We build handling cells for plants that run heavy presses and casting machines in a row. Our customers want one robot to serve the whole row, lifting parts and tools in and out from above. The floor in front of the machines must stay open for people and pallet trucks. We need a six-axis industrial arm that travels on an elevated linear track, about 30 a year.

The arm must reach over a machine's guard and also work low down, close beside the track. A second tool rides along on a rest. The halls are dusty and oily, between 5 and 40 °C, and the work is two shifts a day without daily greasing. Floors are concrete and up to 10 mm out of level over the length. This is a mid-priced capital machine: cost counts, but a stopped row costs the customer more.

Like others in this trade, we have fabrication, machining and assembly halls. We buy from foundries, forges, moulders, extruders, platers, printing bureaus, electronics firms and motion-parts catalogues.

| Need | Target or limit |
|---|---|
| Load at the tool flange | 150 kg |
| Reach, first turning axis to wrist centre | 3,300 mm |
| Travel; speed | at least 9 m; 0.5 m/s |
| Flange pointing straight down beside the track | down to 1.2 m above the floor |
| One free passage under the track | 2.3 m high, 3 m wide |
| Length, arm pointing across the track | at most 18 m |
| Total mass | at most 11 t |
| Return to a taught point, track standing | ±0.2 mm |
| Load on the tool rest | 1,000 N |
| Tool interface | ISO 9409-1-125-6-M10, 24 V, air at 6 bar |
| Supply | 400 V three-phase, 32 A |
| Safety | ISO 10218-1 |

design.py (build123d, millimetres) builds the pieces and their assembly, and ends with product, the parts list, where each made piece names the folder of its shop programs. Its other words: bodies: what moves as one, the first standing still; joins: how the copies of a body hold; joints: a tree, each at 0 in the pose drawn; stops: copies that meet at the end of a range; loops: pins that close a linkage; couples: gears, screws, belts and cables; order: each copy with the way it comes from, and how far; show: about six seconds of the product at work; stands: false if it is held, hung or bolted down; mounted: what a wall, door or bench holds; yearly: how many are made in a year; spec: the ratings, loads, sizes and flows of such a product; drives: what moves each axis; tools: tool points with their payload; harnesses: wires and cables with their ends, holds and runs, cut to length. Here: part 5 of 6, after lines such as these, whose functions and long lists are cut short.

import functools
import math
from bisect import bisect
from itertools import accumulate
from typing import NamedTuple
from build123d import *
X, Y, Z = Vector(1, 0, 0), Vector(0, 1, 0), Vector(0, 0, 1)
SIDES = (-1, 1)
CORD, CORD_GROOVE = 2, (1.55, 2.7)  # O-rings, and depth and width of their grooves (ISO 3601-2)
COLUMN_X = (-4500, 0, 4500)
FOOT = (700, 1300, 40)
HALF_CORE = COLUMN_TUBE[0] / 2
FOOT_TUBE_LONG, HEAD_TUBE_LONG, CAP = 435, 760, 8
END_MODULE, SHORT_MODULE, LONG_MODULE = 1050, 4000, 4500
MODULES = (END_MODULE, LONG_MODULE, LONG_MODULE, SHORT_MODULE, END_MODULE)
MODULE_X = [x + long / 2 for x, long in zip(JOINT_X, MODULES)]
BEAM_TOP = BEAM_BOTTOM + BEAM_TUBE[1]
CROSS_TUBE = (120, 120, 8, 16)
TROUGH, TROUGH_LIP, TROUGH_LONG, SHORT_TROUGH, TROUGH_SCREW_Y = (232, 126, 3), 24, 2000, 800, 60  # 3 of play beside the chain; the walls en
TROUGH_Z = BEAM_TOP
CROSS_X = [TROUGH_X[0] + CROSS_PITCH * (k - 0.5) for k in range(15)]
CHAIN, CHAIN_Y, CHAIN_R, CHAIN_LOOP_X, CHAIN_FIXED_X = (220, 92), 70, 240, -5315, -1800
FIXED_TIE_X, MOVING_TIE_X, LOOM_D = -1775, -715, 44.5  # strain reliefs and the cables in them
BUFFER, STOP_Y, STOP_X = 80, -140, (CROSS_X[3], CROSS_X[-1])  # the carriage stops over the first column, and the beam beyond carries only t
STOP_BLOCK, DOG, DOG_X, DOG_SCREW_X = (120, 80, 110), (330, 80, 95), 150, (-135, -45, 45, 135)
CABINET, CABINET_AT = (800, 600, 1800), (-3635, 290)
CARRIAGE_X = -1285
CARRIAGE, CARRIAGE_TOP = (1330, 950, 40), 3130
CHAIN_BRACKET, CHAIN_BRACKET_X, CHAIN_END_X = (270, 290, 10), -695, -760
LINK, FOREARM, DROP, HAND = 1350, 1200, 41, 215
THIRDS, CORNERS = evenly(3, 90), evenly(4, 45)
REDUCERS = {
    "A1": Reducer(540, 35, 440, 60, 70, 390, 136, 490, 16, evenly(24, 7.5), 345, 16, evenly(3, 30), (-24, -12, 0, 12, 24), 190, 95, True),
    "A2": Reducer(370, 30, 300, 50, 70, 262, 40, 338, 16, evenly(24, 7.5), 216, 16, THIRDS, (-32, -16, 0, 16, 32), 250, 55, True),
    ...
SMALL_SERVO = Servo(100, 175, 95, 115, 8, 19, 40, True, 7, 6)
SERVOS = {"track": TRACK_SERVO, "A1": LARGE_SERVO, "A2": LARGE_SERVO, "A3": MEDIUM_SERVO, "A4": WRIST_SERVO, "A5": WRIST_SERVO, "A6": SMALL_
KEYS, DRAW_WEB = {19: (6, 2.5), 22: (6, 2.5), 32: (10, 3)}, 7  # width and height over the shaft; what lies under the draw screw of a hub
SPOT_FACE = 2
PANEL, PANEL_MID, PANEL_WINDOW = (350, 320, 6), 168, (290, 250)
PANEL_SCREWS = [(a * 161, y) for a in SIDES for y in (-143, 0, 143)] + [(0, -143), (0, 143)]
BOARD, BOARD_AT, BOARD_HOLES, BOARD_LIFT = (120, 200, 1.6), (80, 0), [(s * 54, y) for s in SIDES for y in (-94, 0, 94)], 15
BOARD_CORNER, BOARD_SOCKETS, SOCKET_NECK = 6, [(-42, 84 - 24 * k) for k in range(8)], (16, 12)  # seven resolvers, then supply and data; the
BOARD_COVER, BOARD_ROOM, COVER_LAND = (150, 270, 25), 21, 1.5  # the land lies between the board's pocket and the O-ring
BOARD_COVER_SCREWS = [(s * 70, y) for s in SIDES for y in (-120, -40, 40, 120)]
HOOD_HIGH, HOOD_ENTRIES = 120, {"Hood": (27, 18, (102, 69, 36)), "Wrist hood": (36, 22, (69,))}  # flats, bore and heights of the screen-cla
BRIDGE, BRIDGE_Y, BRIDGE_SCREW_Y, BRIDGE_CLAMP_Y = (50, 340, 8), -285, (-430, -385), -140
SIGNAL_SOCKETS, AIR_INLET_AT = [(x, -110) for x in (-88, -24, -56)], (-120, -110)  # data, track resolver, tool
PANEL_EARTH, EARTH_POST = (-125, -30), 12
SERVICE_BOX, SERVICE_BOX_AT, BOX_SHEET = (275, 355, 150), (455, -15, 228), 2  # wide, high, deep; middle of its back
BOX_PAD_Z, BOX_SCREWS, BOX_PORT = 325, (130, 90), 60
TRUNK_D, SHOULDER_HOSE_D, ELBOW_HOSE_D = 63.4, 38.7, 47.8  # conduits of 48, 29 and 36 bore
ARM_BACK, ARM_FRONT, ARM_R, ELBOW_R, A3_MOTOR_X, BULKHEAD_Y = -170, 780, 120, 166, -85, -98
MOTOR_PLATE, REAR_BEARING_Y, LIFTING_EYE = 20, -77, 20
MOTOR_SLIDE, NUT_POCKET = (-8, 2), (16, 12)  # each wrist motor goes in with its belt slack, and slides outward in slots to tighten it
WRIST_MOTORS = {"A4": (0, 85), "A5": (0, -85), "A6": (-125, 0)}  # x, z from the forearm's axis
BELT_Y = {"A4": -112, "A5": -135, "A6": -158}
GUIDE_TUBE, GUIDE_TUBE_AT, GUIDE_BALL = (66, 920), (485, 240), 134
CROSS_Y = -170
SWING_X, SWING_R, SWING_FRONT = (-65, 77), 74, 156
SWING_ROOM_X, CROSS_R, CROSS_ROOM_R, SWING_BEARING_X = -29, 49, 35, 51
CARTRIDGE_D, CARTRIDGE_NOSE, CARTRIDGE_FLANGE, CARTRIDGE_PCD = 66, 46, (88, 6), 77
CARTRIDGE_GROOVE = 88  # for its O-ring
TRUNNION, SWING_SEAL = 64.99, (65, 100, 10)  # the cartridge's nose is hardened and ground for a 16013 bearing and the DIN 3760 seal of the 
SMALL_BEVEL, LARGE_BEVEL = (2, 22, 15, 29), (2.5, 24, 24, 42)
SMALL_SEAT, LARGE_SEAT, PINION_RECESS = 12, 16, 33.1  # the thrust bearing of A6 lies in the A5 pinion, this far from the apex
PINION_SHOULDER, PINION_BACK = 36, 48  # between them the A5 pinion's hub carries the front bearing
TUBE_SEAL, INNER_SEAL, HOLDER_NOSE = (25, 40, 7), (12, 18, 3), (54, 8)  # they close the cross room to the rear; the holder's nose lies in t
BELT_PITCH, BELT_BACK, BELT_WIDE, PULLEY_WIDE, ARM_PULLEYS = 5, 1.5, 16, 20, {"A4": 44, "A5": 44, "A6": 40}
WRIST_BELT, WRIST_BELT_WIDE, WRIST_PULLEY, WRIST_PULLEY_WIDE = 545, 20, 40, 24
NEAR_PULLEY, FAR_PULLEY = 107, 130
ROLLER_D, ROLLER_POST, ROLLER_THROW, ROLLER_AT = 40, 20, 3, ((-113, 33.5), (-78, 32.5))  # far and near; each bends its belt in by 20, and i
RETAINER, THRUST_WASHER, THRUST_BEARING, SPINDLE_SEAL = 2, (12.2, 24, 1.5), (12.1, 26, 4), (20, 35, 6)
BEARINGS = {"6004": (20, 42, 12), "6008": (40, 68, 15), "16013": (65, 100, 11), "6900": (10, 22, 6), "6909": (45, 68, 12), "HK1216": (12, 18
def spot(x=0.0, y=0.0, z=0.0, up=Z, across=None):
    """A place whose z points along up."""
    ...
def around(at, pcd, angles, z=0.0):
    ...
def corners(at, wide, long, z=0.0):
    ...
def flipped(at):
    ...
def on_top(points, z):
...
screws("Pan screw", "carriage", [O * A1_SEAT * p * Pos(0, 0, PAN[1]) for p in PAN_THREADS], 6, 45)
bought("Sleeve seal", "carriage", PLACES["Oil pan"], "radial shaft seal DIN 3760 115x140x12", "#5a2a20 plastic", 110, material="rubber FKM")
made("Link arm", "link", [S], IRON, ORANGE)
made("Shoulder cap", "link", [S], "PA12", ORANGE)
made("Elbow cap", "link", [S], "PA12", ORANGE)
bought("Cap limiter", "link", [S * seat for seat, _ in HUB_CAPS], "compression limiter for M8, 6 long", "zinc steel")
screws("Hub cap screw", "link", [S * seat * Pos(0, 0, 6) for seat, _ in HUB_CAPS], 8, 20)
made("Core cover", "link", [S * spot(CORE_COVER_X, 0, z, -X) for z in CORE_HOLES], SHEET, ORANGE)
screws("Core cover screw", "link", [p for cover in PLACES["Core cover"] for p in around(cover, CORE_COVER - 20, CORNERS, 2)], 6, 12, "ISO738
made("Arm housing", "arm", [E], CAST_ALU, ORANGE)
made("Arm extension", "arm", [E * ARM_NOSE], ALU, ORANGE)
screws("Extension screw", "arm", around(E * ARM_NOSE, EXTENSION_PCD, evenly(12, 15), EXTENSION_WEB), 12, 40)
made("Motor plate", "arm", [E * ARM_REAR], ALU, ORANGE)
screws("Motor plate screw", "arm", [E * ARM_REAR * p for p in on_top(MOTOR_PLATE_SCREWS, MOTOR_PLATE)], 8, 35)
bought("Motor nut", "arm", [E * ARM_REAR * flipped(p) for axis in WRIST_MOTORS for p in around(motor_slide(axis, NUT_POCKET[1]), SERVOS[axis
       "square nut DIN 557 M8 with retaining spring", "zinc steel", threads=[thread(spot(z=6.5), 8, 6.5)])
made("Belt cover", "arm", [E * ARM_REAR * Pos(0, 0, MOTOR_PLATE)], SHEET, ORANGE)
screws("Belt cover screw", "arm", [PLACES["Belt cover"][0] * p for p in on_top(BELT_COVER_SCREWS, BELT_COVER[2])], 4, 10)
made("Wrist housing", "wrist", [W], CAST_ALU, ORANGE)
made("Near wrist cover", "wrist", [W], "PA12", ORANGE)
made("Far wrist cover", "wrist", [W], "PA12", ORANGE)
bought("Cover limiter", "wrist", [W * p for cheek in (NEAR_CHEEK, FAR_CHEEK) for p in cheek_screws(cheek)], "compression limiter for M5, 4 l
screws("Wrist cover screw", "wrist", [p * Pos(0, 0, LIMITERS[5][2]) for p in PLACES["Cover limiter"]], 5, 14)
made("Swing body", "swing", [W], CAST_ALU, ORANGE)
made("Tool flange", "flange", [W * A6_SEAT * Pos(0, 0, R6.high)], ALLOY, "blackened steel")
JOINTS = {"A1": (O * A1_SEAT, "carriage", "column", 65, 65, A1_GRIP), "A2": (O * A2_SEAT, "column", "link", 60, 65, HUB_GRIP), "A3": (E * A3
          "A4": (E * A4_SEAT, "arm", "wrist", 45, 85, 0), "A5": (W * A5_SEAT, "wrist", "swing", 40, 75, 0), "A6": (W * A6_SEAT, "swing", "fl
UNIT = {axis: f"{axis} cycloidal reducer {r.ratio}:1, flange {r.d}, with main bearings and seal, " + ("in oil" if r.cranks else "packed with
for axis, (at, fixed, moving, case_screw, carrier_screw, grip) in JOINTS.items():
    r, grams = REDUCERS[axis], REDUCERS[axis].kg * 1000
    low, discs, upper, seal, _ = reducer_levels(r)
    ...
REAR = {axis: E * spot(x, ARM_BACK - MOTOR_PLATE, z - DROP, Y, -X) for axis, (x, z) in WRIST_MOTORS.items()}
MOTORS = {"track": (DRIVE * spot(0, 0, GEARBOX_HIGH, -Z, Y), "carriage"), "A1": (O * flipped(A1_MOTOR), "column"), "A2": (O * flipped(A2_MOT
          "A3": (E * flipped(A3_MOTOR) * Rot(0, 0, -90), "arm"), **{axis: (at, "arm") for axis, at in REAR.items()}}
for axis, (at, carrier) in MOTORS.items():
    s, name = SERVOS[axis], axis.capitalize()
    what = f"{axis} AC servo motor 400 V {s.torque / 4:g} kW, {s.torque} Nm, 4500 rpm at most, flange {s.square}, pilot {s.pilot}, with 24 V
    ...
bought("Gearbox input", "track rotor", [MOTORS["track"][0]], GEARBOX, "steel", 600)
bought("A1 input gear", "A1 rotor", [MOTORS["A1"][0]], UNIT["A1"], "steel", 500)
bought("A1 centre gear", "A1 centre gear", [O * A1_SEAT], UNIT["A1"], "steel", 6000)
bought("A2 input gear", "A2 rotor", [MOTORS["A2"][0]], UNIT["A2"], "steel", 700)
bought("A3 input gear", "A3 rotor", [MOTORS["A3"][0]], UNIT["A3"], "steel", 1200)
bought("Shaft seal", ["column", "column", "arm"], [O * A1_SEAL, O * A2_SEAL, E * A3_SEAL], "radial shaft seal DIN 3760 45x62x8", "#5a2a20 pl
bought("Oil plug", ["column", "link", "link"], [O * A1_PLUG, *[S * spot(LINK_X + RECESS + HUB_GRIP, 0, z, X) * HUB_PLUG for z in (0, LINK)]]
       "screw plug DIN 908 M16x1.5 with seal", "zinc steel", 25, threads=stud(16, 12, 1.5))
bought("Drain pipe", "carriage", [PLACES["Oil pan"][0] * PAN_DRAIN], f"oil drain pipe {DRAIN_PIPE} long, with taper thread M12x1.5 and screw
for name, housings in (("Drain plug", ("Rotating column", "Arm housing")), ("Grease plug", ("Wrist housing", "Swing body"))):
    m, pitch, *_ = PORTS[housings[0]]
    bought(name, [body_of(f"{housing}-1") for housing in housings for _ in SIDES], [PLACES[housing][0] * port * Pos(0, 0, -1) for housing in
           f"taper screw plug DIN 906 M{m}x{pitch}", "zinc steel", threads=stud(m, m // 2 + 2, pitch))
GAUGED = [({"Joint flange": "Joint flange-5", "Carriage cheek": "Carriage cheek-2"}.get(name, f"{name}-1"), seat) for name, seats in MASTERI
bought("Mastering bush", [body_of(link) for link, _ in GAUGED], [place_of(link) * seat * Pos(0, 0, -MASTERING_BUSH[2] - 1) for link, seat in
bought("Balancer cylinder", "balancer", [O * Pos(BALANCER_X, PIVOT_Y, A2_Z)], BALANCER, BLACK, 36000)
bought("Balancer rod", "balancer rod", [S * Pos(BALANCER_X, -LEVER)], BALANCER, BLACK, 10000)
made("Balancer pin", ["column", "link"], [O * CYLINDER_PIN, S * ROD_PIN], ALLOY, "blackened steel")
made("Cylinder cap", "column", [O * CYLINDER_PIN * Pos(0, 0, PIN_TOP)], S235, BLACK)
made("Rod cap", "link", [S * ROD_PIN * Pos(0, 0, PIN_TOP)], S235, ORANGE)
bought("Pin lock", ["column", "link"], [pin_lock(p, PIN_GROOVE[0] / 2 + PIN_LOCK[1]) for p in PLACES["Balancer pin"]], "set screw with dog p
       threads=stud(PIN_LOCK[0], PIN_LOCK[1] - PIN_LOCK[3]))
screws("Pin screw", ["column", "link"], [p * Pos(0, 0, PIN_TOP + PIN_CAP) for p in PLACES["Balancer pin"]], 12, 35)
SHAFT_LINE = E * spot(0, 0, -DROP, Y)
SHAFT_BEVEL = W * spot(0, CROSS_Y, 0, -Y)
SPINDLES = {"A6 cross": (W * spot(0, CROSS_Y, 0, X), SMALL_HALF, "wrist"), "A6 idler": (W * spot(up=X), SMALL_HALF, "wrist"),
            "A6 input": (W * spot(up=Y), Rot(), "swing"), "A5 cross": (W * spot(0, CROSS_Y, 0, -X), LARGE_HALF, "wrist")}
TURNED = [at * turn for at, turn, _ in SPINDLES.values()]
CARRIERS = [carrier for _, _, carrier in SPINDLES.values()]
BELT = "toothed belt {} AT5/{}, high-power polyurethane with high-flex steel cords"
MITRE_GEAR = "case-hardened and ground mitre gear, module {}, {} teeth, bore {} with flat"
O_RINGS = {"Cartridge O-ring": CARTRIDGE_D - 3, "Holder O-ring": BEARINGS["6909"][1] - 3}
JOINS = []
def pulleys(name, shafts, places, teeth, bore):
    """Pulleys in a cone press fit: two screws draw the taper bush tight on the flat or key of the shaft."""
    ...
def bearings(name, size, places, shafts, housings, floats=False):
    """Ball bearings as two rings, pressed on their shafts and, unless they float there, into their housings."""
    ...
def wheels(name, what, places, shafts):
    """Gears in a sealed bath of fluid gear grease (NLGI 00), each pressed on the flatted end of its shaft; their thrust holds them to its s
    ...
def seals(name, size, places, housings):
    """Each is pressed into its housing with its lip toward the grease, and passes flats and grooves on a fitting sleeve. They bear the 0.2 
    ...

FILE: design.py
for axis, (d, _, back, _, _) in SHAFTS.items():
    x, z = WRIST_MOTORS[axis]
    made(f"{axis} shaft", f"{axis} shaft", [SHAFT_LINE], ALLOY, "steel")
    pulleys(f"{axis} shaft", [f"{axis} shaft-1"], [flipped(SHAFT_LINE * Pos(0, 0, back + PULLEY_WIDE))], ARM_PULLEYS[axis], d)
    bought(f"{axis} belt", "arm", [E * spot(0, BELT_Y[axis], -DROP, Y, Vector(x, 0, z))], BELT.format(BELT_WIDE, ARM_PULLEYS[axis] * BELT_PITCH + 2 * abs(x + z)), "black rubber", 25, material="TPU")
for axis in ("A4", "A5"):
    bought(f"{axis} motor pulley", f"{axis} rotor", [REAR[axis]], f"flanged pulley AT5, {ARM_PULLEYS[axis]} teeth, with a hub {pulley_station(axis) - 20:g} long, bore 22 with keyway", "steel")
pulleys("A6 motor", ["A6 rotor-1"], [REAR["A6"] * Pos(0, 0, pulley_station("A6"))], ARM_PULLEYS["A6"], SMALL_SERVO.shaft)
HUBS = {"track": "Gearbox input-1", **{axis: f"{axis} input gear-1" for axis in ("A1", "A2", "A3")}, **{axis: f"{axis} motor pulley-1" for axis in ("A4", "A5")}}
screws("Draw screw", [f"{axis} rotor" for axis in HUBS], [MOTORS[axis][0] * Pos(0, 0, SERVOS[axis].reach + DRAW_WEB) for axis in HUBS], 8, 25)  # with sealant under the head
JOINS += [[hub, f"{axis.capitalize()} rotor-1", "press"] for axis, hub in HUBS.items()]
made("Cartridge", CARRIERS, [at for at, _, _ in SPINDLES.values()], "steel C45", "blackened steel")
made("Bearing retainer", CARRIERS, [at * Pos(0, 0, CARTRIDGE_TOP) for at in PLACES["Cartridge"]], SHEET, "blackened steel")
screws("Cartridge screw", [body for body in CARRIERS for _ in CORNERS], [p for at in PLACES["Bearing retainer"] for p in around(at, CARTRIDGE_PCD, CORNERS, RETAINER)], 5, 16, "ISO7380")
made("A6 bevel shaft", ["A6 cross", "A6 input"], TURNED[:3:2], ALLOY, "steel")
made("Idler shaft", "A6 idler", TURNED[1:2], ALLOY, "steel")
made("A5 bevel shaft", "A5 cross", TURNED[3:], ALLOY, "steel")
BEVEL_SHAFTS = ["A6 bevel shaft-1", "Idler shaft-1", "A6 bevel shaft-2", "A5 bevel shaft-1"]
for axis, body in (("A4", "A4 shaft"), ("A5", "A5 input"), ("A6", "A6 input")):
    bought(f"{axis} eccentric shaft", body, [JOINTS[axis][0]], UNIT[axis], "steel", 50 * REDUCERS[axis].kg)
wheels("A6 bevel gear", MITRE_GEAR.format(*SMALL_BEVEL[:2], SMALL_SEAT), [*TURNED[:3], SHAFT_BEVEL], [*BEVEL_SHAFTS[:3], "A6 shaft-1"])
wheels("A5 bevel gear", MITRE_GEAR.format(*LARGE_BEVEL[:2], LARGE_SEAT), TURNED[3:], BEVEL_SHAFTS[3:])
wheels("A5 bevel pinion", MITRE_GEAR.format(*LARGE_BEVEL[:2], SHAFTS["A5"][0]), [SHAFT_BEVEL], ["A5 shaft-1"])
screws("A6 draw screw", "A6 input", [JOINTS["A6"][0] * Pos(0, 0, -R6.spigot)], 6, 20)
pulleys("Wrist", [*BEVEL_SHAFTS[:2], BEVEL_SHAFTS[3], "A5 eccentric shaft-1"], [TURNED[0] * Pos(0, 0, NEAR_PULLEY), flipped(TURNED[1] * Pos(0, 0, NEAR_PULLEY + WRIST_PULLEY_WIDE)),
        TURNED[3] * Pos(0, 0, FAR_PULLEY), W * spot(-FAR_PULLEY - WRIST_PULLEY_WIDE, up=X)], WRIST_PULLEY, PULLEY_SEAT)
for side, s, seat, pulley in zip(("Far", "Near"), SIDES, ROLLER_SEATS, (FAR_PULLEY, NEAR_PULLEY)):
    bought(f"{side} roller", "wrist", [W * seat], f"eccentric tension roller {ROLLER_D} on sealed ball bearings, {ROLLER_THROW} throw, on a post of {roller_grip(pulley)}", "steel")
    screws(f"{side} roller screw", "wrist", [W * seat * Pos(0, 0, roller_grip(pulley))], 6, roller_grip(pulley) + 10)
    bought(f"{side} wrist belt", "wrist", [W * spot(s * (pulley + WRIST_PULLEY_WIDE / 2), CROSS_Y, 0, X)], BELT.format(WRIST_BELT_WIDE, WRIST_BELT), "black rubber", 38, material="TPU")
made("Seal holder", "wrist", [SHAFT_BEVEL], "steel C45", "blackened steel")
seals("Spindle seal", SPINDLE_SEAL, [at * Pos(0, 0, CARTRIDGE_NOSE) for at in PLACES["Cartridge"]], every("Cartridge"))
seals("Swing seal", SWING_SEAL, [W * spot(SWING_X[1] - 1, up=-X)], ["Swing body-1"])
seals("Tube seal", TUBE_SEAL, [SHAFT_BEVEL * Pos(0, 0, HOLDER_BACK + HOLDER_NOSE[1] - 1.5 - TUBE_SEAL[2])], ["Seal holder-1"])
seals("Inner seal", INNER_SEAL, [SHAFT_BEVEL * Pos(0, 0, PINION_RECESS)], ["A5 shaft-1"])
for name, bodies, places in (("Cartridge O-ring", CARRIERS, [at * Pos(0, 0, CARTRIDGE_GROOVE) for at in PLACES["Cartridge"]]), ("Holder O-ring", "wrist", [SHAFT_BEVEL * Pos(0, 0, HOLDER_GROOVE)])):
    bought(name, bodies, places, f"ORING {O_RINGS[name]}x{CORD}", "black rubber", material="rubber FKM")
bearings("Spindle bearing", "6004", [at * Pos(0, 0, z) for at in PLACES["Cartridge"] for z in (CARTRIDGE_LIP, CARTRIDGE_TOP - BEARINGS["6004"][2])],
         [shaft for shaft in BEVEL_SHAFTS for _ in SIDES], [cartridge for cartridge in every("Cartridge") for _ in SIDES])
bearings("Pilot bearing", "6900", [W * spot(SWING_ROOM_X, up=-X)], ["Idler shaft-1"], ["Swing body-1"], floats=True)
bearings("Rear bearing", "6008", [SHAFT_LINE * Pos(0, 0, REAR_BEARING_Y - BEARINGS["6008"][2])], ["A4 shaft-1"], ["Arm housing-1"])
bearings("Front bearing", "6909", [SHAFT_BEVEL * Pos(0, 0, PINION_SHOULDER)], ["A5 bevel pinion-1"], ["Wrist housing-1"])
bearings("Swing bearing", "16013", [W * spot(SWING_BEARING_X, up=X)], ["Cartridge-2"], ["Swing body-1"])  # the inner ring stands still and is only a push fit
for outer, inner in (("A4", "A5"), ("A5", "A6")):
    bought(f"{inner} needle bearing", f"{outer} shaft", [SHAFT_LINE * Pos(0, 0, z) for z in cup_stations(outer)], f"drawn-cup needle bearing {NESTED_BEARINGS[outer]}-2RS, greased for life", "steel")
    JOINS += [[copy, f"{outer} shaft-1", "press"] for copy in every(f"{inner} needle bearing")]
    bought(f"{inner} steady bush", f"{outer} shaft", [SHAFT_LINE * Pos(0, 0, z) for z in steady_stations(outer)], "oil-filled sintered bronze bush ISO 2795 {} x {} x {}".format(*STEADIES[outer][0]), "bronze",
           material="sintered bronze")
    JOINS += [[copy, f"{outer} shaft-1", "glue"] for copy in every(f"{inner} steady bush")]
    bought(f"{outer} shaft circlip", f"{outer} shaft", [SHAFT_LINE * Pos(0, 0, z) for z in SHAFT_CLIPS[outer]], f"circlip DIN 471 {SHAFTS[outer][0]}", "blackened steel", material="spring steel", flexible=True)
bought("Rear circlip", "arm", [flipped(PLACES["Rear bearing outer"][0])], "circlip DIN 472 68", "blackened steel", material="spring steel", flexible=True)
bought("Swing circlip", "swing", [PLACES["Swing bearing outer"][0] * Pos(0, 0, BEARINGS["16013"][2])], "circlip DIN 472 100", "blackened steel", material="spring steel", flexible=True)
bought("Thrust bearing", "A6 shaft", [SHAFT_LINE * Pos(0, 0, SHAFTS["A5"][3] + 0.1)], "needle thrust bearing AXK1226 between two hardened washers AS1226", "steel")
bought("Thrust washer", "A6 shaft", [SHAFT_LINE * Pos(0, 0, SHAFTS["A5"][2] - k * THRUST_WASHER[2]) for k in (1, 2)], "PTFE-faced thrust washer 12x24x1.5", "bronze")  # they only limit the end play

# Boxes, board and sockets
P = O * PANEL_SEAT
B = S * spot(*SERVICE_BOX_AT, X)
made("Connector panel", "carriage", [P], ALU, "black anodised aluminium")
screws("Panel screw", "carriage", [P * p for p in on_top(PANEL_SCREWS, PANEL[2])], 6, 14)
BOARD_SEAT = P * Pos(*BOARD_AT, PANEL[2])
made("Resolver board", "carriage", [BOARD_SEAT * spot(0, 0, BOARD_LIFT + BOARD[2], -Z, -X)], "FR4", "green")
bought("Board spacer", "carriage", [BOARD_SEAT * p for p in on_top(BOARD_HOLES, 0)], f"male-female spacer M3 x {BOARD_LIFT}", "brass", 3, threads=[*stud(3, 6), thread(Pos(0, 0, BOARD_LIFT), 3, 10)])
screws("Board screw", "carriage", [BOARD_SEAT * p for p in on_top(BOARD_HOLES, BOARD_LIFT + BOARD[2])], 3, 8)
BOARD_SOCKET = "screened M12 socket for circuit boards, 12 poles, IP67, with seal and nut M16x1.5"
bought("Board socket", "carriage", [PLACES["Resolver board"][0] * p for p in on_top(BOARD_SOCKETS, BOARD[2])], BOARD_SOCKET, "chrome", 14, material="brass C360",
       threads=[thread(Pos(0, 0, BOARD_LIFT + SOCKET_NECK[1]), *SOCKET_NECK, True, 1.5)])
bought("Socket nut", "carriage", [p * Pos(0, 0, BOARD_LIFT + PANEL[2]) for p in PLACES["Board socket"]], BOARD_SOCKET, "chrome", 3, threads=[thread(Pos(0, 0, 4), SOCKET_NECK[0], 4, pitch=1.5)])
made("Board cover", "carriage", [BOARD_SEAT], ALU, "aluminium")

bought("Cover seal", "carriage", [BOARD_SEAT * Pos(0, 0, CORD_GROOVE[0] - CORD / 2)], f"O-ring 207 x {CORD}, laid in a rectangular groove", "black rubber", material="rubber NBR")
screws("Board cover screw", "carriage", [BOARD_SEAT * p for p in on_top(BOARD_COVER_SCREWS, BOARD_COVER[2])], 4, 30)
JOINS += [[socket, "Resolver board-1", "solder"] for socket in every("Board socket")]
HOOD = "heavy-duty connector size 16B, 500 V, with contact modules for 40 A and 16 A in an earthed frame"
bought("Hood socket", "carriage", [P * p for p in on_top(HOOD_AT, PANEL[2])], f"{HOOD}, bulkhead housing", BLACK, 250, threads=[thread(p, 6, 12) for p in HOOD_LOCKS])
bought("Hood", "carriage", PLACES["Hood socket"][:1], f"{HOOD}, screw-locked hood with three EMC glands M25", BLACK, 500)
bought("Wrist hood", "carriage", PLACES["Hood socket"][1:], f"{HOOD}, screw-locked hood with an EMC gland M32 for three cables", BLACK, 450)
screws("Hood screw", "carriage", [at * p * Pos(0, 0, 6) for at in PLACES["Hood socket"] for p in HOOD_LOCKS], 6, 16)
screws("Socket screw", "carriage", [p for at in PLACES["Hood socket"] for p in corners(at, 32, 103, 4)], 4, 10)
bought("Signal socket", "carriage", [P * p for p in on_top(SIGNAL_SOCKETS, PANEL[2])], "M17 panel socket, 9 poles", "chrome", 30, threads=stud(16, 14, 1.5))
bought("Air inlet", "carriage", [P * spot(*AIR_INLET_AT, PANEL[2])], "push-in bulkhead fitting, from an 8 mm hose to two of 5 mm", "brass", 35, threads=stud(16, 14, 1.5))
made("Service box", "link", [B], SHEET, WHITE)
made("Service lid", "link", [B * spot(z=SERVICE_BOX[2] + 2 * BOX_SHEET, up=-Z)], SHEET, WHITE)
screws("Service box screw", "link", corners(B * BOX_BACK, *BOX_SCREWS, BOX_SHEET), 8, 16)
bought("Clinch nut", "link", [B * p for p in CLINCH_NUTS], "CLINCH M4")
screws("Lid screw", "link", [B * p for p in LID_SCREWS], 4, 8)
bought("Blanking plug", "link", [B * p for p in BOX_PLUGS], "blanking plug for a 20.5 hole", PLASTIC, 5, material="TPE")
bought("Earth post", ["carriage", "link"], [P * spot(*PANEL_EARTH, 0, -Z), S * LINK_EARTH], "earthing post M6, male-female, with a toothed face", "brass", 10,
       threads=[*stud(6, 6), thread(Pos(0, 0, EARTH_POST), 6, 10)])  # on bare, masked metal
screws("Earth post screw", ["carriage", "link"], [p * Pos(0, 0, EARTH_POST) for p in PLACES["Earth post"]], 6, 8)

# Cable holders. Clamps are (bore, reach, thread, stud, width)
CLAMPS = {"Track clamp": (LOOM_D, 70, 8, 12, 24), "Strain relief": (LOOM_D, 34, 6, 12, 24), "Carriage clamp": (LOOM_D, 45, 8, 12, 24), "Base clamp": (33, 40, 8, 12, 24), "Tub clamp": (TRUNK_D, 345, 12, 18, 40), "Column clamp": (TRUNK_D, 66, 12, 18, 40),
          "Front clamp": (TRUNK_D, 235, 12, 18, 60), "Arm clamp": (ELBOW_HOSE_D, 50, 12, 18, 40), "Tube stand": (GUIDE_TUBE[0], GUIDE_TUBE_AT[1] - TUBE_STAND.position.Z, 12, 18, 30),
          "Front tube stand": (GUIDE_TUBE[0], GUIDE_TUBE_AT[1] + DROP - ARM_R + SPOT_FACE, 12, 18, 30), "Spare clamp": (40, 42, 10, 14, 70)}
for name, body, places in (
        ("Track clamp", "frame", [place_of("Tube cap-2") * Pos(0, 0, CAP), *[place_of("Column core-1") * Pos(z, 0, HALF_CORE) for z in CORE_CLAMP_Z],
                                  *[spot(x, 0, BEAM_TOP - CROSS_TUBE[1], -Z) for x in CROSS_X[3:7]]]),
        ("Strain relief", "frame", [Pos(FIXED_TIE_X, CHAIN_Y, TROUGH_Z + TROUGH[2])]),
        ("Carriage clamp", "carriage", [C * Pos(x, y, CARRIAGE_TOP) * Rot(0, 0, a) for (x, y), a in zip(CARRIAGE_CLAMPS, (-90, -40))]),
        ("Base clamp", "carriage", [O * spot(0, BRIDGE_CLAMP_Y, across=Y)]), ("Tub clamp", "column", [O * TUB_CLAMP]),
        ("Column clamp", "column", [O * SIDE_CLAMP * Rot(0, 0, -25), O * REAR_CLAMP]), ("Front clamp", "column", [O * FRONT_CLAMP]),
        ("Arm clamp", "arm", [E * ARM_CLAMP, E * TOOL_CLAMP, E * MOTOR_CLAMP * Rot(0, 0, -70)]), ("Tube stand", "arm", [E * TUBE_STAND]),
        ("Front tube stand", "arm", [E * ARM_NOSE * FRONT_STAND]), ("Spare clamp", "link", [S * SPARE_HOLDER])):
    bore, reach, m, long, _ = CLAMPS[name]
    bought(name, body, places, f"hinged hose clamp {bore} with rubber liner, on an M{m} stem of {reach:g}", PLASTIC, 2 * bore + reach, threads=stud(m, long))
bought("Shoulder gland", "link", [S * LOWER_GLAND], "barbed conduit gland 29 with strain relief, long", PLASTIC, 110, material="TPE")
bought("Elbow gland", "link", [S * gland for gland in UPPER_GLANDS], "barbed conduit gland 36 with strain relief, long", PLASTIC, 65, material="TPE")
bought("Box gland", "link", [B * BOX_INLET], "barbed conduit gland 29 with strain relief, short", PLASTIC, 40, material="TPE")
bought("Guide tube", "arm", [E * spot(0, *GUIDE_TUBE_AT, Y)], "dress-pack tube 66 x 920 with wear rings, end ball and two M12 stands", PLASTIC, 1600, material="PA6")
PIECES["Tube stand"]["bought"] = PIECES["Front tube stand"]["bought"] = PIECES["Guide tube"]["bought"]
bought("Valve terminal", "link", [B * VALVE_AT], "valve terminal with one 3/2 solenoid valve 24 V 2 W and two tool inputs", "aluminium", 700)
screws("Valve screw", "link", [B * VALVE_AT * p for p in on_top(VALVE_SCREWS, 5)], 4, 10)


# ---------------------------------------------------------------- joins and order of assembly


def put(copies, source=Z, travel=400, **more):
    return {"put": [copies] if isinstance(copies, str) else list(copies), "from": list(source), "travel": travel, **more}


def led(copies, *moves):
    return {"put": [copies] if isinstance(copies, str) else list(copies), "path": [list(move) for move in moves]}


def driven(copies, travel=320):
    """Steps for screws and other pieces that come along their own z."""
    ways = {}
    for copy in every(copies) if isinstance(copies, str) else copies:
        ways.setdefault(tuple(way(place_of(copy))), []).append(copy)
    return [put(some, source, travel) for source, some in ways.items()]


def group(name, *steps):
    return {"group": name, "steps": [step for step in steps if step.get("put") or step.get("steps")]}


def weld(copies, *others):
    """Welds each copy to the nearest one of each list."""
    for copy in copies:
        JOINS.extend([copy, min(some, key=lambda other: (place_of(other).position - place_of(copy).position).length), "weld"] for some in others)


def from_both_sides(copies, axis, middle=0.0, travel=400):
    return [put([c for c in copies if s * (place_of(c).position.dot(axis) - middle) > 0], axis * s, travel) for s in SIDES]


def sidled(name, last, axis, middles):
    """Steps for fasteners that come in from either side along an axis, and then by their last move."""
    side = lambda p: min((p.dot(axis) - middle for middle in middles), key=abs)
    return [led(every(name, where=lambda p: s * side(p) > 0), last, axis * s * 600) for s in SIDES]


def column_steps(k, x):
    """All MIG fillet welds."""
    own = lambda *names: every(*names, where=lambda p: abs(p.X - x) < FOOT[0])
    foot, core, head, top = own("Foot plate"), own("Column core"), own("Head tube"), own("Head plate")
    weld(core, foot, head)
    weld(own("Foot tube", "Tall gusset"), foot, core)
    weld(own("Lower brace"), own("Foot tube"), core)
    weld(own("Upper brace"), head, core)
    weld(own("Tube cap"), own("Foot tube", "Head tube"))
    weld(own("Foot gusset"), foot, own("Foot tube"))
    weld(own("Head gusset"), top, head)
    weld(own("End gusset"), top, own("Tube cap"))
    weld(head, top)
    return [group(f"column {k}", put(foot), put(core), *from_both_sides(own("Foot tube"), Y), put(head), *from_both_sides(own("Lower brace", "Upper brace"), Y),
                  *from_both_sides(own("Tube cap"), Y), put(top), *from_both_sides(own("Tall gusset", "Foot gusset", "Head gusset"), X, x), *from_both_sides(own("End gusset"), Y),
                  *[led([jack for jack in own(name, f"{name} nut") if s * (place_of(jack).position.X - x) > 0], Z * up * 80, X * s * 600) for name, up in (("Foot jack", 1), ("Head jack", -1)) for s in SIDES]),
            put(f"@column {k}")]


def module_steps(k, x, long):
    own = lambda *names: every(*names, where=lambda p: abs(p.X - x) < long / 2)
    beams, flanges = own(f"{SIZE_NAMES[long]} side beam"), every("Joint flange")[2 * k - 2:2 * k]
    ends, middles, racks = own("End rail seat"), own("Long rail seat", "Short rail seat"), own("Long rack seat", "Short rack seat")
    weld(own("Cross tube", "Sole plate") + flanges, beams[:1], beams[1:])
    weld(ends + middles + racks, beams)
    for flange in flanges:
        weld([flange], *[[bar for bar in ends if s * place_of(bar).position.Y > 0] for s in SIDES])
    if middles:
        weld(ends, middles)
        weld(racks[:1], racks[1:])
    for copy in own("Cover block"):
        weld([copy], middles if abs(place_of(copy).position.X - x) < long / 2 - END_MODULE else ends)
    return [group(f"module {k}", put(beams[0]), put(own("Cross tube"), Y), put(beams[1], Y), put(flanges[0], -X), put(flanges[1], X), put(own("Sole plate"), -Z),
                  put(ends + own("Stop block")), put(middles), put(racks[:1]), put(racks[1:] + own("Cover block"))), put(f"@module {k}", travel=600)]


def reducer(axis):
    parts = ("reducer case", "main bearing", "output seal", "carrier", "cycloid disc", "crankshaft", "centre gear", "eccentric shaft")
    return every(*[f"{axis} {part}" for part in parts if f"{axis} {part}" in PIECES])


def motor(axis):
    return every(*[f"{axis.capitalize()} {part}" for part in ("motor", "stator", "brake", "resolver", "rotor")])


def pulley_step(name, source, k=1):
    return put([f"{name} pulley-{k}", f"{name} bush-{k}"], source, 120)


def motor_steps(axis):
    """A motor goes in, and comes out, with its input gear or pulley; a wrist motor at the slack end of its slots."""
    forward = Vector(way(MOTORS[axis][0]))
    hub = [put(HUBS[axis], forward, 120), *driven([f"Draw screw-{list(HUBS).index(axis) + 1}"])] if axis in HUBS else [pulley_step("A6 motor", forward)]
    slack = [Vector(way(ARM_REAR * motor_slide(axis, 0), X)) * MOTOR_SLIDE[0]] if axis in WRIST_MOTORS else []
    return [group(f"{axis} motor", put(motor(axis)), *hub), led(f"@{axis} motor", *slack, forward * -400), *driven(f"{axis.capitalize()} motor screw")]


def stop_steps(axis):
    stop = f"{axis} stop"
    JOINS.extend([dowel, f"{stop}-1", "press"] for dowel in every(f"{stop} dowel"))
    return [group(stop, put(f"{stop}-1"), *driven(f"{stop} pad"), *driven(f"{axis} pad screw"), put(every(f"{stop} dowel"), -X, 80)), put(f"@{stop}", X), *driven(f"{stop} screw")]


def fitted(link):
    """Steps for the oil or grease plugs and the mastering bushes of a piece."""
    name = link.rpartition("-")[0]
    plugs = [plug for plug, housing in zip(every("Drain plug", "Grease plug"), [housing for housing in PORTS for _ in SIDES]) if housing == name]
    return driven(plugs + [bush for bush, (owner, _) in zip(every("Mastering bush"), GAUGED) if owner == link])


def rings(name, k=1):
    return [f"{name} inner-{k}", f"{name} outer-{k}"]


def spindle_steps(k, gear, pilot=()):
    out = Vector(way(place_of(f"Cartridge-{k}")))
    return [group(f"spindle {k}", put(BEVEL_SHAFTS[k - 1]), put(rings("Spindle bearing", 2 * k - 1), -out, 80), put(rings("Spindle bearing", 2 * k), out, 80),
                  put(f"Cartridge-{k}", -out, 120), put(f"Cartridge O-ring-{k}", -out, 120), put(f"Spindle seal-{k}", -out, 120), put(gear, -out, 40), put(pilot, -out, 40)), put(f"@spindle {k}", out, 200),
            put(f"Bearing retainer-{k}", out, 200), *driven(every("Cartridge screw")[4 * k - 4:4 * k])]


weld(every("Frame post"), every("Post foot"), every("Frame side"))
weld(every("Frame cross"), ["Frame side-1"], ["Frame side-2"])
weld(["Frame middle-1"], ["Frame cross-1"], ["Frame cross-2"])
weld(every("Frame strut"), every("Post foot"), every("Frame post"), every("Frame side"))
weld(["Deck-1"], ["Frame side-1"], ["Frame side-2"], ["Guide rod-1"])
weld(every("Stop block"), every("Cross tube"))
# Glue is anaerobic retaining compound, which also seals the sleeve and the seal carrier; under the knobs it is epoxy.
# Screws are class 12.9 on reducers, guides and drive, 8.8 elsewhere. All have thread locker, and the reducers' faces and the oil pan have flange sealant; neither is listed
# The eccentric shaft of A4 slides on its long flat as the forearm warms; that of A6 is drawn against its shoulder by a screw.
JOINS += [["Pinion-1", "Gearbox output-1", "press"],
          ["Cable sleeve-1", "Rotating column-1", "glue"], ["Seal carrier-1", "Rotating column-1", "glue"], *[[knob, "Guide rod-1", "glue"] for knob in every("Ball knob")],
          *[[pin, "Carriage plate-1", "press"] for pin in every("Base pin")],  # m6 in H7, drawn at the nominal size
          *[[pin, f"Joint flange-{k // 2 * 2 + 2}", "press"] for k, pin in enumerate(every("Flange dowel"))],
          *[[bush, link, "press"] for bush, (link, _) in zip(every("Mastering bush"), GAUGED)],
          *[[seal, housing, "press"] for seal, housing in zip(every("Shaft seal", "Sleeve seal"), ("Seal carrier-1", "Rotating column-1", "Arm housing-1", "Oil pan-1"))],
          *[[nut, "Service box-1", "press"] for nut in every("Clinch nut")], *[[plug, "Service box-1", "snap"] for plug in every("Blanking plug", "Box gland")],
          *[[gland, "Link arm-1", "press"] for gland in every("Shoulder gland", "Elbow gland")]]

ORDER = [
    put(every("Anchor")), put(every("Levelling pad")),
    *[step for k, x in enumerate(COLUMN_X, 1) for step in column_steps(k, x)], *sidled("Anchor washer", Z * 80, X, COLUMN_X), *sidled("Anchor nut", Z * 80, X, COLUMN_X),
    *[step for k in (2, 3, 4, 1, 5) for step in module_steps(k, MODULE_X[k - 1], MODULES[k - 1])],
    *[step for name, drop in (("Head stud", 130), ("Head washer", 80), ("Head nut", 80)) for step in sidled(name, Z * -drop, X, COLUMN_X)],
    *driven("Flange dowel", 80), *driven("Flange bolt", 80), *driven("Flange nut", 40), *fitted("Joint flange-5"), *[put(every("Joint pad")[k::2], -Z, 20) for k in (0, 1)], *driven("Pad screw"),
    *[step for rail in every(*RAILS) for step in driven([rail], 150)], *driven("Rail screw"),
    put(every("Rack")[::2]), put(every("Rack")[1::2]), *driven("Rack screw"), put(every("Trough", "Short trough")), put(every("Glide rail")), *driven("Trough screw"),
    *driven("Strain relief"), led("Chain anchor-1", X * -80, Z * 400), *driven(every("Chain screw")[:2]),
    put(every("Rail cover", "Short rail cover")), *driven("Cover screw"),
    *[put([f"Guide block-{k}", f"Guide block-{7 - k}"], X, 8500) for k in (1, 2, 3)],
    *from_both_sides(every("Carriage cheek"), Y), *driven("Block screw"), *driven("Cheek cover"), *driven("Cheek cover screw"), *fitted("Carriage cheek-2"), *driven("Buffer", 60),
    group("carriage plate", put("Carriage plate-1"), *driven("Base pin", 100), put(["Stop dog-1", "Lube pipe-1"], -Z), put(every("Felt axle", "Felt pinion"), -Z), *driven("Dog screw")), put("@carriage plate"), *driven("Cheek screw"),
    led("Earth screw-1", Z * 30, Y * 400), put("Earth screw-2"),
    group("track drive", put("Drive plate-1"), put(every("Gearbox case", "Gearbox output")), *driven("Gearbox screw"), put("Pinion-1", -Z, 60),
          *driven("Pinion washer"), *driven("Pinion screw"), *motor_steps("track")),
    led("@track drive", Y * 24, Z * 400), *driven("Drive plate screw"), *driven("Lubricator"), put("Chain bracket-1"), *driven("Bracket screw"),
    {"put": ["Drag chain-1"], "in_place": "threaded"}, *driven(every("Chain screw")[2:], 40), *[led(nut, Z * -14, Y * (CHAIN_Y - 20 - place_of(nut).position.Y), Z * -400) for nut in every("Trough nut")[::-1]],
    put(every("Arm pad")),
    group("base", put("Base-1"), *fitted("Base-1"), put("Cable bridge-1", -Z), *driven("Bridge screw"), *driven("Base clamp")), put("@base"), *driven("Base washer"), *driven("Base bolt"),
    group("A1 reducer", put(reducer("A1")), put("Oil pan-1", -Z), *driven("Pan screw")), put("@A1 reducer"), *driven("A1 case screw"), *driven("Drain pipe", 100),
    group("rotating column", put("Rotating column-1"), *fitted("Rotating column-1"), put("Balancer pin-1", X), *driven(["Pin lock-1"]), put("Seal carrier-1", -Z, 60), *driven(["Shaft seal-1", "Shaft seal-2"], 200)), put("@rotating column"),
    *driven("A1 carrier screw"), *driven(["Oil plug-1"]), put("Cable sleeve-1", travel=600), led("Sleeve seal-1", Z * -70, Y * -700), *motor_steps("A1"),
    put(reducer("A2"), X), *driven("A2 case screw"), *stop_steps("A2"), *motor_steps("A2"),
    group("link arm", put("Link arm-1"), *fitted("Link arm-1"), put("Balancer pin-2", X), *driven(["Pin lock-2"]), *driven("Core cover"), *driven("Core cover screw")), put("@link arm", X), *driven("A2 carrier screw"),
    group("arm", put("Arm housing-1"), *fitted("Arm housing-1"), *driven(["Shaft seal-3"], 200), put(reducer("A3"), X), *driven("A3 case screw"), *stop_steps("A3"), *motor_steps("A3"),
          put("Arm extension-1", Y), *driven("Extension screw"), *fitted("Arm extension-1")),
    put("@arm", -X), *driven("A3 carrier screw"), *driven(["Oil plug-2", "Oil plug-3"]), put(every("Shoulder cap", "Elbow cap"), X), *driven("Cap limiter", 150), *driven("Hub cap screw", 150),
    put(["Balancer cylinder-1", "Balancer rod-1"], X), put(["Cylinder cap-1", "Rod cap-1"], X), *driven("Pin screw"),
    group("swing body", put("Swing body-1"), *fitted("Swing body-1"), *spindle_steps(3, "A6 bevel gear-3"), put(rings("Swing bearing"), X, 60), put("Swing circlip-1", X, 60), put("Swing seal-1", X, 60),
          put(reducer("A6"), Y, 100), *driven("A6 case screw"), *driven("A6 draw screw"), put("Tool flange-1", Y, 60), *driven("A6 carrier screw"), *fitted("Tool flange-1")),
    group("A6 shaft", put("A6 shaft-1"), put("Thrust bearing-1", Y, 40), put("A6 bevel gear-4", Y, 40)),
    group("seal holder", put("Seal holder-1"), put("Tube seal-1", Y, 40), put("Holder O-ring-1", Y, 40)),
    group("inner shafts", put("A5 shaft-1"), put("A5 shaft circlip-1", Y, 80), put("A5 bevel pinion-1", Y, 60), put(rings("Front bearing"), -Y, 1300),
          *[put(f"A6 {kind}-{k}", Y * s, 500) for kind in ("steady bush", "needle bearing") for k, s in enumerate(SIDES, 1)], put("Inner seal-1", Y, 60), put("@A6 shaft", Y, 1300)),
    group("A4 shaft", put("A4 shaft-1"), put("A5 steady bush-1", -Y, 600), *[put(f"A5 needle bearing-{k}", Y * s, 60) for k, s in enumerate(SIDES, 1)], put("A4 shaft circlip-1", -Y, 80)),
    group("wrist", put("Wrist housing-1"), *fitted("Wrist housing-1"), put("@inner shafts", -Y, 100), put("@seal holder", -Y, 1300), put(reducer("A4"), -Y, 1300), *driven("A4 carrier screw"), put("@A4 shaft", -Y, 1300),
          *spindle_steps(4, "A5 bevel gear-1"), *spindle_steps(1, "A6 bevel gear-1"),
          put("@swing body", Y), put(reducer("A5"), -X), *driven("A5 case screw"), *driven("A5 carrier screw"), *spindle_steps(2, "A6 bevel gear-2", rings("Pilot bearing")),
          pulley_step("Wrist", X, 1), pulley_step("Wrist", -X, 3), put("Near wrist belt-1", X, 60), put("Far wrist belt-1", -X, 60), pulley_step("Wrist", X, 2), pulley_step("Wrist", -X, 4),
          *driven(every("Far roller", "Near roller")), *driven(every("Far roller screw", "Near roller screw")),
          put("Near wrist cover-1", X, 60), put("Far wrist cover-1", -X, 60), *driven("Cover limiter"), *driven("Wrist cover screw")),
    put("@wrist", Y, 1300), *sidled("A4 case screw", Y * 50, Z, [W.position.Z]), put(rings("Rear bearing"), -Y, 150),
    put("Rear circlip-1", -Y, 150), put("A4 shaft circlip-2", -Y, 150),
    pulley_step("A4 shaft", -Y), put("A4 belt-1", -Y, 120), pulley_step("A5 shaft", -Y), put("A5 belt-1", -Y, 120),
    put("Thrust washer-1", -Y, 120), put("Thrust washer-2", -Y, 120), pulley_step("A6 shaft", -Y), put("A6 belt-1", -Y, 120),
    group("motor plate", put("Motor plate-1"), *driven("Motor nut", 40)), put("@motor plate", -Y), *driven("Motor plate screw"),
    *[step for axis in ("A6", "A4", "A5") for step in motor_steps(axis)], *driven("Belt cover"), *driven("Belt cover screw"),
    group("platform", put("Frame side-1"), put(every("Frame cross"), Y), put("Frame side-2", Y), put("Frame middle-1"), put(every("Frame post"), -Z), put(every("Post foot"), -Z),
          *from_both_sides(every("Frame strut"), Y), put("Deck-1"), put("Guide rod-1")),
    put("@platform", travel=100), *driven("Platform screw", 100), *driven("Deck peg"), *driven("Peg nut", 60), *driven("Deck post"), *driven("Deck post screw", 60), *driven("Clamp lever"),
    put("Ball knob-1", -Y, 150), put("Ball knob-2", -Y, 150),
    group("panel", put("Connector panel-1"), *driven(every("Hood socket", "Signal socket", "Air inlet", "Board spacer")), *driven("Socket screw"), *driven(["Earth post-1"]), *driven(["Earth post screw-1"]),
          group("board", put("Resolver board-1"), *driven("Board socket")), put("@board", way(P)), *driven("Board screw"), *driven("Socket nut"),
          group("board cover", put("Board cover-1"), put("Cover seal-1", way(P, -Z))), put("@board cover", way(P)), *driven("Board cover screw")),
    *driven(every("Shoulder gland", "Elbow gland"), 100), group("service box", put("Service box-1"), *driven("Clinch nut", 30)), put("@service box", X),
    *driven("Service box screw"), *driven("Blanking plug"), *driven(["Earth post-2"]), *driven(["Earth post screw-2"]),
    *[step for name in CLAMPS if name not in ("Base clamp", "Strain relief", "Tube stand", "Front tube stand") for step in driven(name, 30)], *driven("Box gland", 80), put(every("Tube stand", "Front tube stand", "Guide tube")),
    *driven("Valve terminal"), *driven("Valve screw"),
    put("@panel", way(P)), *driven("Panel screw"), *driven(every(*HOOD_ENTRIES)), *driven("Hood screw"), put("Service lid-1", X), *driven("Lid screw"), put("Cabinet-1", Y, 1000),
]

# ---------------------------------------------------------------- motion

TRAVEL = [x - s * (STOP_BLOCK[0] / 2 + BUFFER + DOG[0] / 2) - CARRIAGE_X - DOG_X for x, s in zip(STOP_X, SIDES)]


def hinge(name, on, at, moves=None, **more):
    return {"name": name, "type": "hinge", "on": on, "moves": moves or name, "at": point(at), "axis": way(at), **more}


def geared(follows, drive, ratio, *between, **more):
    return {"follows": follows, "drive": drive, "ratio": ratio, "between": list(between), **more}


def belted(follows, drive, belt, *between):
    return {"follows": follows, "drive": drive, "between": list(between), "belt": belt}


def drive(axis, ratio, efficiency, speed, **more):
    rated = math.floor(SERVOS[axis].torque * ratio * efficiency / 10) * 10
    return {"joint": axis, "by": [f"{axis.capitalize()} stator-1", f"{axis.capitalize()} rotor-1"], "rated": rated, "peak": 2 * rated, "speed": speed, "brake": True, **more}


# ---------------------------------------------------------------- wiring

# Rails, all from the cabinet: 400 V three-phase mains, fused 32 A, feeds a 600 V link for seven servo amplifiers (40 A peak for track and A1 to A3, 20 A for A4 to A6);
# 24 V 10 A for the brakes, each output fused 2 A; 24 V 1 A for the resolver board; 24 V 2 A for the valve terminal and the tool.
# Each motor has its own amplifier and brake output: A1 to A3 through hood 1, each by its own gland, A4 to A6 through hood 2; each has its own screened cable in the chain, as the track motor has.
# The 24 V tool lines have a screened cable and the third signal socket to themselves.
# The seven resolvers and winding sensors go in screened pairs to J1 to J7 of the resolver board; each screen lies on pin 9 and the plug's shell at both ends. The board answers the cabinet on RS-485 through J8 and the data socket.
# Track and carriage each have an earth wire to the cabinet; panel and link arm have an earth post; the base is bonded by its bolts on bare spot faces, column and forearm by their motors.
# Air at 6 bar goes from the cabinet's service unit to the valve, which feeds or vents the tool's hose.
# A1 twists the loom by 375 degrees a metre at most; the resolver cables bear 444, the two tool cables 417 and the twin air hose 400.
# The cell's stop buttons open the cabinet's two-channel stop circuit, which cuts the amplifiers and drops all brakes.
LEADS = {"track": (1.5, 7), "A1": (6, 16), "A2": (6, 16), "A3": (4, 13), "A4": (1, 5), "A5": (1, 5), "A6": (1, 4.5)}  # mm2, amps at rated torque
MOTOR_CORES = (("U", "black"), ("V", "brown"), ("W", "grey"), ("PE", "green-yellow"), ("BRAKE+", "red"), ("BRAKE-", "blue"))
DATA_CORES = (("+24V", "red", 0.3), ("GND", "blue", 0.3), ("DATA_A", "white", 0.03), ("DATA_B", "brown", 0.03))
TOOL_CORES = (("TOOL_24V", "brown", 1), ("TOOL_0V", "blue", 1), ("VALVE", "white", 0.1), ("TOOL_OUT", "pink", 0.5), ("TOOL_IN1", "black", 0.01), ("TOOL_IN2", "grey", 0.01))
ARM_AXES = list(REDUCERS)
HOOD_PINS, SPARE_EARTH = dict(zip(ARM_AXES, (1, 8, 14, 1, 7, 13))), ("PE", "green-yellow", 0)


def motor_cores(axis):
    return [(f"{axis}_{name}", colour, amps) for (name, colour), amps in zip(MOTOR_CORES, (*[LEADS[axis][1]] * 3, 0, 1, 1))]


def resolver_cores(axis):
    """Four twisted pairs: excitation, sine, cosine and the winding sensor."""
    nets = (f"EXC_{axis}", "GND", *[f"{wave}_{axis}_{leg}" for wave in ("SIN", "COS") for leg in "PN"], f"TEMP_{axis}", "GND")
    return [(net, colour, 0.03) for net, colour in zip(nets, ("white", "brown", "green", "yellow", "grey", "pink", "red", "blue"))]


def cable(kind, start, end, cores, first=1, last=1):
    """Its cores take the pins in turn, from the given one at each end."""
    return {"kind": kind, "from": start, "to": end, "cores": [[net, str(first + k), str(last + k), colour, amps] for k, (net, colour, amps) in enumerate(cores)]}


def screened(kind, start, end, cores):
    """A signal cable, with its screen on pin 9."""
    lead = cable(kind, start, end, cores)
    return {**lead, "cores": [*lead["cores"], ["SCREEN", "9", "9", "screen", 0]], **({"d": 4.5} if kind == RESOLVER_CABLE else {})}


def hose(start, end, d=8):
    return {"kind": f"PU hose {d}x{d - 2}", "d": d, "from": start, "to": end}


def end(copy, by, at=Pos(), **more):
    """An end at a place in the piece's own coordinates."""
    at = place_of(copy) * at
    return {"on": copy, "by": by, "at": point(at), "out": way(at), "row": way(at, Y), **more}


def board_end(k):
    return end(f"Board socket-{k}", "M12 12", Pos(0, 0, BOARD_LIFT + SOCKET_NECK[1]), keyed=f"marker sleeve J{k}, as on the board")


def lug(screw, out):
    return {"on": screw, "by": f"ring M{SCREWS[screw.rpartition('-')[0]][1]}", "at": point(place_of(screw)), "out": list(out), "row": way(place_of(screw))}


def motor_ends(axis):
    plugs = (("power", f"M{SERVOS[axis].plug} 6"), ("resolver", "M17 9"))
    return {f"{axis} {kind}": end(f"{axis.capitalize()} motor-1", by, mouth, keyed=f"coded insert {list(SERVOS).index(axis) + 1}") for (kind, by), mouth in zip(plugs, servo_sockets(SERVOS[axis]))}


def clamped(*copies):
    return {copy: {"by": copy, "at": point(place_of(copy), CLAMPS[copy.rpartition("-")[0]][1]), "along": way(place_of(copy), X)} for copy in copies}


def glands(*copies):
    return {copy: {"by": copy, "at": point(place_of(copy), 8), "along": way(place_of(copy))} for copy in copies}


def via(origin, *points):
    return [point(origin * Pos(*p)) for p in points]


def breakout(origin, at, along):
    return {"at": point(origin * Pos(*at)), "along": list(along)}


def covered(cover, *run):
    return {"via": list(run), "cover": cover}


def leads(start, axis, lengths, *points):
    return [covered("braid", start, long, *points, f"{axis} {kind}") for kind, long in zip(("power", "resolver"), lengths)]


OUTLETS = {name: spot(-CABINET[0] / 2, 250, 190 + 40 * k, -X) for k, name in enumerate(("motors 1", "motors 2", "track drive", "data", "air", "earth", "tool"))}
HOOD_REAR, SOCKET_MOUTH, SOCKET_REAR = spot(z=-22, up=-Z), Pos(0, 0, 20), spot(z=-14, up=-Z)
RESOLVER_CABLE, TOOL_CABLE = "4x2x0.09 screened robot cable", "6x0.34 screened robot cable"
TRUNK, SHOULDER_HOSE, ELBOW_HOSE = "conduit 48", "conduit 29", "conduit 36"
CHAIN_LOOM = round(sum(edge.length for edge in chain_side(0)) + FIXED_TIE_X - CHAIN_FIXED_X + MOVING_TIE_X - CHAIN_END_X)

TRACK_HARNESS = {
    "name": "Track",
    "ends": {**{name: end("Cabinet-1", "fitting" if name == "air" else "lead", at) for name, at in OUTLETS.items()}, **motor_ends("track"),
             **{f"{axis} gland": end("Hood socket-1", "heavy-duty 24", hood_exit(z), drawn="Hood-1", amps=40, mm2=6, keyed="coding pins") for axis, z in zip(ARM_AXES, HOOD_ENTRIES["Hood"][2])},
             "hood 2": end("Hood socket-2", "heavy-duty 24", hood_exit(*HOOD_ENTRIES["Wrist hood"][2]), drawn="Wrist hood-1", amps=16, mm2=4, keyed="coding pins"),
             **{name: end(f"Signal socket-{k}", "M17 9", SOCKET_MOUTH, keyed=f"insert turned to position {k}") for k, name in enumerate(("data plug", "resolver plug", "tool plug"), 1)},
             "air inlet": end("Air inlet-1", "fitting", SOCKET_MOUTH), "track earth": lug("Earth screw-1", X), "carriage earth": lug("Earth screw-2", -X)},
    "holds": {**clamped(*every("Track clamp", "Strain relief", "Carriage clamp")),
              "moving tie": {"tie": "Chain bracket-1", "at": [CARRIAGE_X + MOVING_TIE_X, CHAIN_Y, CARRIAGE_TOP + CHAIN_BRACKET[2] + LOOM_D / 2 + 0.5], "along": list(-X)}},
    "runs": [*[[name, long, "Track clamp-1"] for name, long in zip(OUTLETS, (500, 500, 505, 515, 525, 545, 560))],
             covered("ties", "Track clamp-1", 1200, [-4780, 560, 190], [-4880, 250, 220], [-4790, 20, 420], "Track clamp-2", 1202, "Track clamp-3", 1135, [-4900, 0, 2300], [-5130, 0, 2600], "Track clamp-4",
                     1002, "Track clamp-5", 1002, "Track clamp-6", 1002, "Track clamp-7", 880, [-1620, 20, 2770], [-1480, 50, 2880], [-1610, CHAIN_Y, 2992], "Strain relief-1"),
             {"via": ["Strain relief-1", CHAIN_LOOM, "moving tie"], "chain": True},
             covered("ties", "moving tie", 445, *via(O, (-540, 40, 25), (-458, -60, 30)), "Carriage clamp-1", 290, *via(O, (-425, -330, 30)), "Carriage clamp-2"),
             ["moving tie", 560, *via(O, (-500, 50, 80), (-405, -60, 210)), "track power"], ["track resolver", 380, *via(O, (-430, -120, 270), (-435, -110, 110)), "Carriage clamp-1"],
             ["earth", 470, "track earth"], ["moving tie", 205, *via(O, (-585, 110, 18)), "carriage earth"],
             *[["Carriage clamp-2", long, f"{axis} gland"] for axis, long in zip(ARM_AXES, (350, 340, 310))], ["Carriage clamp-2", 400, "hood 2"], ["Carriage clamp-2", 370, *via(O, (-170, -620, 40)), "data plug"],
             ["Carriage clamp-2", 450, *via(O, (-120, -640, 40)), "resolver plug"], ["Carriage clamp-2", 410, *via(O, (-150, -630, 40)), "tool plug"],
             ["Carriage clamp-2", 300, *via(O, (-190, -565, 35)), "air inlet"]],
    "wires": [["PE", f"earth.{pin}", f"{name} earth.1", "6 mm2 green-yellow flex"] for pin, name in enumerate(("track", "carriage"), 1)],
    "cables": [cable("7x6 screened chain cable", "motors 1", "A1 gland", [*motor_cores("A1"), SPARE_EARTH]), cable("6x6 screened chain cable", "motors 1", "A2 gland", motor_cores("A2"), HOOD_PINS["A2"], HOOD_PINS["A2"]),
               cable("7x4 screened chain cable", "motors 1", "A3 gland", [*motor_cores("A3"), SPARE_EARTH], HOOD_PINS["A3"], HOOD_PINS["A3"]),
               *[cable("6x1 screened chain cable", "motors 2", "hood 2", motor_cores(axis), HOOD_PINS[axis], HOOD_PINS[axis]) for axis in ARM_AXES[3:]],
               cable("6x0.75 screened chain cable", "tool", "tool plug", TOOL_CORES),
               cable("6x1.5 screened chain cable", "track drive", "track power", motor_cores("track")), screened("2x2x0.5 screened chain cable", "data", "data plug", DATA_CORES),
               screened(RESOLVER_CABLE, "resolver plug", "track resolver", resolver_cores("track")), hose("air", "air inlet")],
}

PANEL_HARNESSES = [
    {"name": name, "after": "Socket nut-8", "ends": {"socket": end(f"Signal socket-{k}", "solder", SOCKET_REAR, pitch=1.5), "board": board_end(socket)},
     "runs": [["socket", long, *via(P, *points), "board"]], "cables": [screened(kind, "socket", "board", cores)]}
    for k, name, socket, kind, cores, long, points in ((1, "Data link", 8, "2x2x0.25 screened cable", DATA_CORES, 300, [(-60, -85, -75), (75, -80, -90)]),
                                                       (2, "Track resolver link", 1, RESOLVER_CABLE, resolver_cores("track"), 320, [(0, -70, -70), (90, 55, -90)]))]

ARM_HARNESS = {
    "name": "Arm", "after": "Valve screw-1",
    "ends": {**{f"hood {k}": end(f"Hood socket-{k}", "spring", HOOD_REAR, pitch=pitch) for k, pitch in ((1, 4), (2, 4))}, "air inlet": end("Air inlet-1", "fitting", SOCKET_REAR, pitch=7),
             **{f"{axis} input": board_end(k) for k, axis in enumerate(ARM_AXES, 2)},
             **{name: plug for axis in ARM_AXES for name, plug in motor_ends(axis).items()},
             "valve air": end("Valve terminal-1", "fitting", VALVE_PORTS[0], pitch=7), "valve plug": end("Valve terminal-1", "M12 8", VALVE_PORTS[1]),
             "tool socket": end("Signal socket-3", "solder", SOCKET_REAR, pitch=2), "panel earth": lug("Earth post screw-1", X), "link earth": lug("Earth post screw-2", (-Y - Z).normalized())},

    "holds": {**clamped(*every("Base clamp", "Tub clamp", "Column clamp", "Front clamp"), "Arm clamp-1", "Arm clamp-3"), **glands("Box gland-1", "Shoulder gland-1", "Elbow gland-1"),
              "box": breakout(O, (0, -250, 50), Y), "elbow": breakout(E, (-160, -195, -135), -Y)},
    "runs": [covered("ties", "hood 1", 300, "box"), covered("ties", "hood 2", 275, "box"), ["air inlet", 285, "box"], ["tool socket", 260, "box"], ["hood 1", 190, "panel earth"],
             *[[f"{axis} input", long, "box"] for axis, long in zip(ARM_AXES, (285, 270, 260, 260, 255, 250))],
             covered("braid", "box", 112, "Base clamp-1"),
             ["Base clamp-1", 870, *via(O, (0, -15, 130), (0, 0, 260), (0, 0, 430), (15, -5, 620)), "Tub clamp-1"],  # loose and greased in the sleeve, so that each lead twists by itself
             *leads("Tub clamp-1", "A1", (665, 690), *via(O, (-165, -55, 705), (-80, -125, 640), (70, -100, 630))),
             *leads("Tub clamp-1", "A2", (1005, 1030), *via(O, (-240, 90, 690), (-250, 450, 600), (-310, 620, 700))),
             covered(TRUNK, "Tub clamp-1", 345, *via(O, (-240, -35, 715)), "Column clamp-1", 550, *via(O, (-200, -370, 560)), "Column clamp-2",
                     1040, *via(O, (315, -470, 560), (460, -320, 535)), "Front clamp-1"),
             covered(SHOULDER_HOSE, "Front clamp-1", 830, *via(S, (450, -200, -170), (440, -60, -30)), "Shoulder gland-1"),
             covered(SHOULDER_HOSE, "Front clamp-1", 760, *via(S, (510, -200, -190), (540, -60, -80)), "Box gland-1"), ["Box gland-1", 138, "valve air"], ["Box gland-1", 98, "valve plug"],
             ["Box gland-1", 330, *via(B, (-118, -70, 70), (-118, 30, 45)), "link earth"],
             covered("braid", "Shoulder gland-1", 1140, *via(S, (310, -70, 380), (300, -30, 980)), "Elbow gland-1"),
             covered(ELBOW_HOSE, "Elbow gland-1", 980, *via(E, (440, 100, 70), (260, 260, 180)), "Arm clamp-1", 275, "Arm clamp-3"),
             *leads("Arm clamp-3", "A3", (205, 235)), covered("braid", "Arm clamp-3", 470, *via(E, (-170, 110, -110), (-170, -60, -140)), "elbow"),
             *leads("elbow", "A4", (400, 380), *via(E, (-225, -235, -70), (-190, -235, 50), (-110, -240, 60))), *leads("elbow", "A5", (140, 150)), *leads("elbow", "A6", (300, 260), *via(E, (-235, -225, -110), (-250, -190, -60)))],
    "wires": [[net, f"hood {1 + k // 3}.{HOOD_PINS[axis] + pin - 1}", f"{axis} power.{pin}", f"{LEADS[axis][0] if pin < 5 else 0.5} mm2 {colour} flex 600 V", amps]
              for k, axis in enumerate(ARM_AXES) for pin, (net, colour, amps) in enumerate(motor_cores(axis), 1)]
             + [["PE", "hood 1.7", "panel earth.1", "6 mm2 green-yellow flex"], ["PE", "hood 1.20", "link earth.1", "2.5 mm2 green-yellow flex"]],
    "cables": [*[screened(RESOLVER_CABLE, f"{axis} input", f"{axis} resolver", resolver_cores(axis)) for axis in ARM_AXES],
               *[cable("3x0.25 screened robot cable", "tool socket", "valve plug", TOOL_CORES[k:k + 3], k + 1, k + 1) for k in (0, 3)], *[hose("air inlet", "valve air", 5) for _ in SIDES]],
}
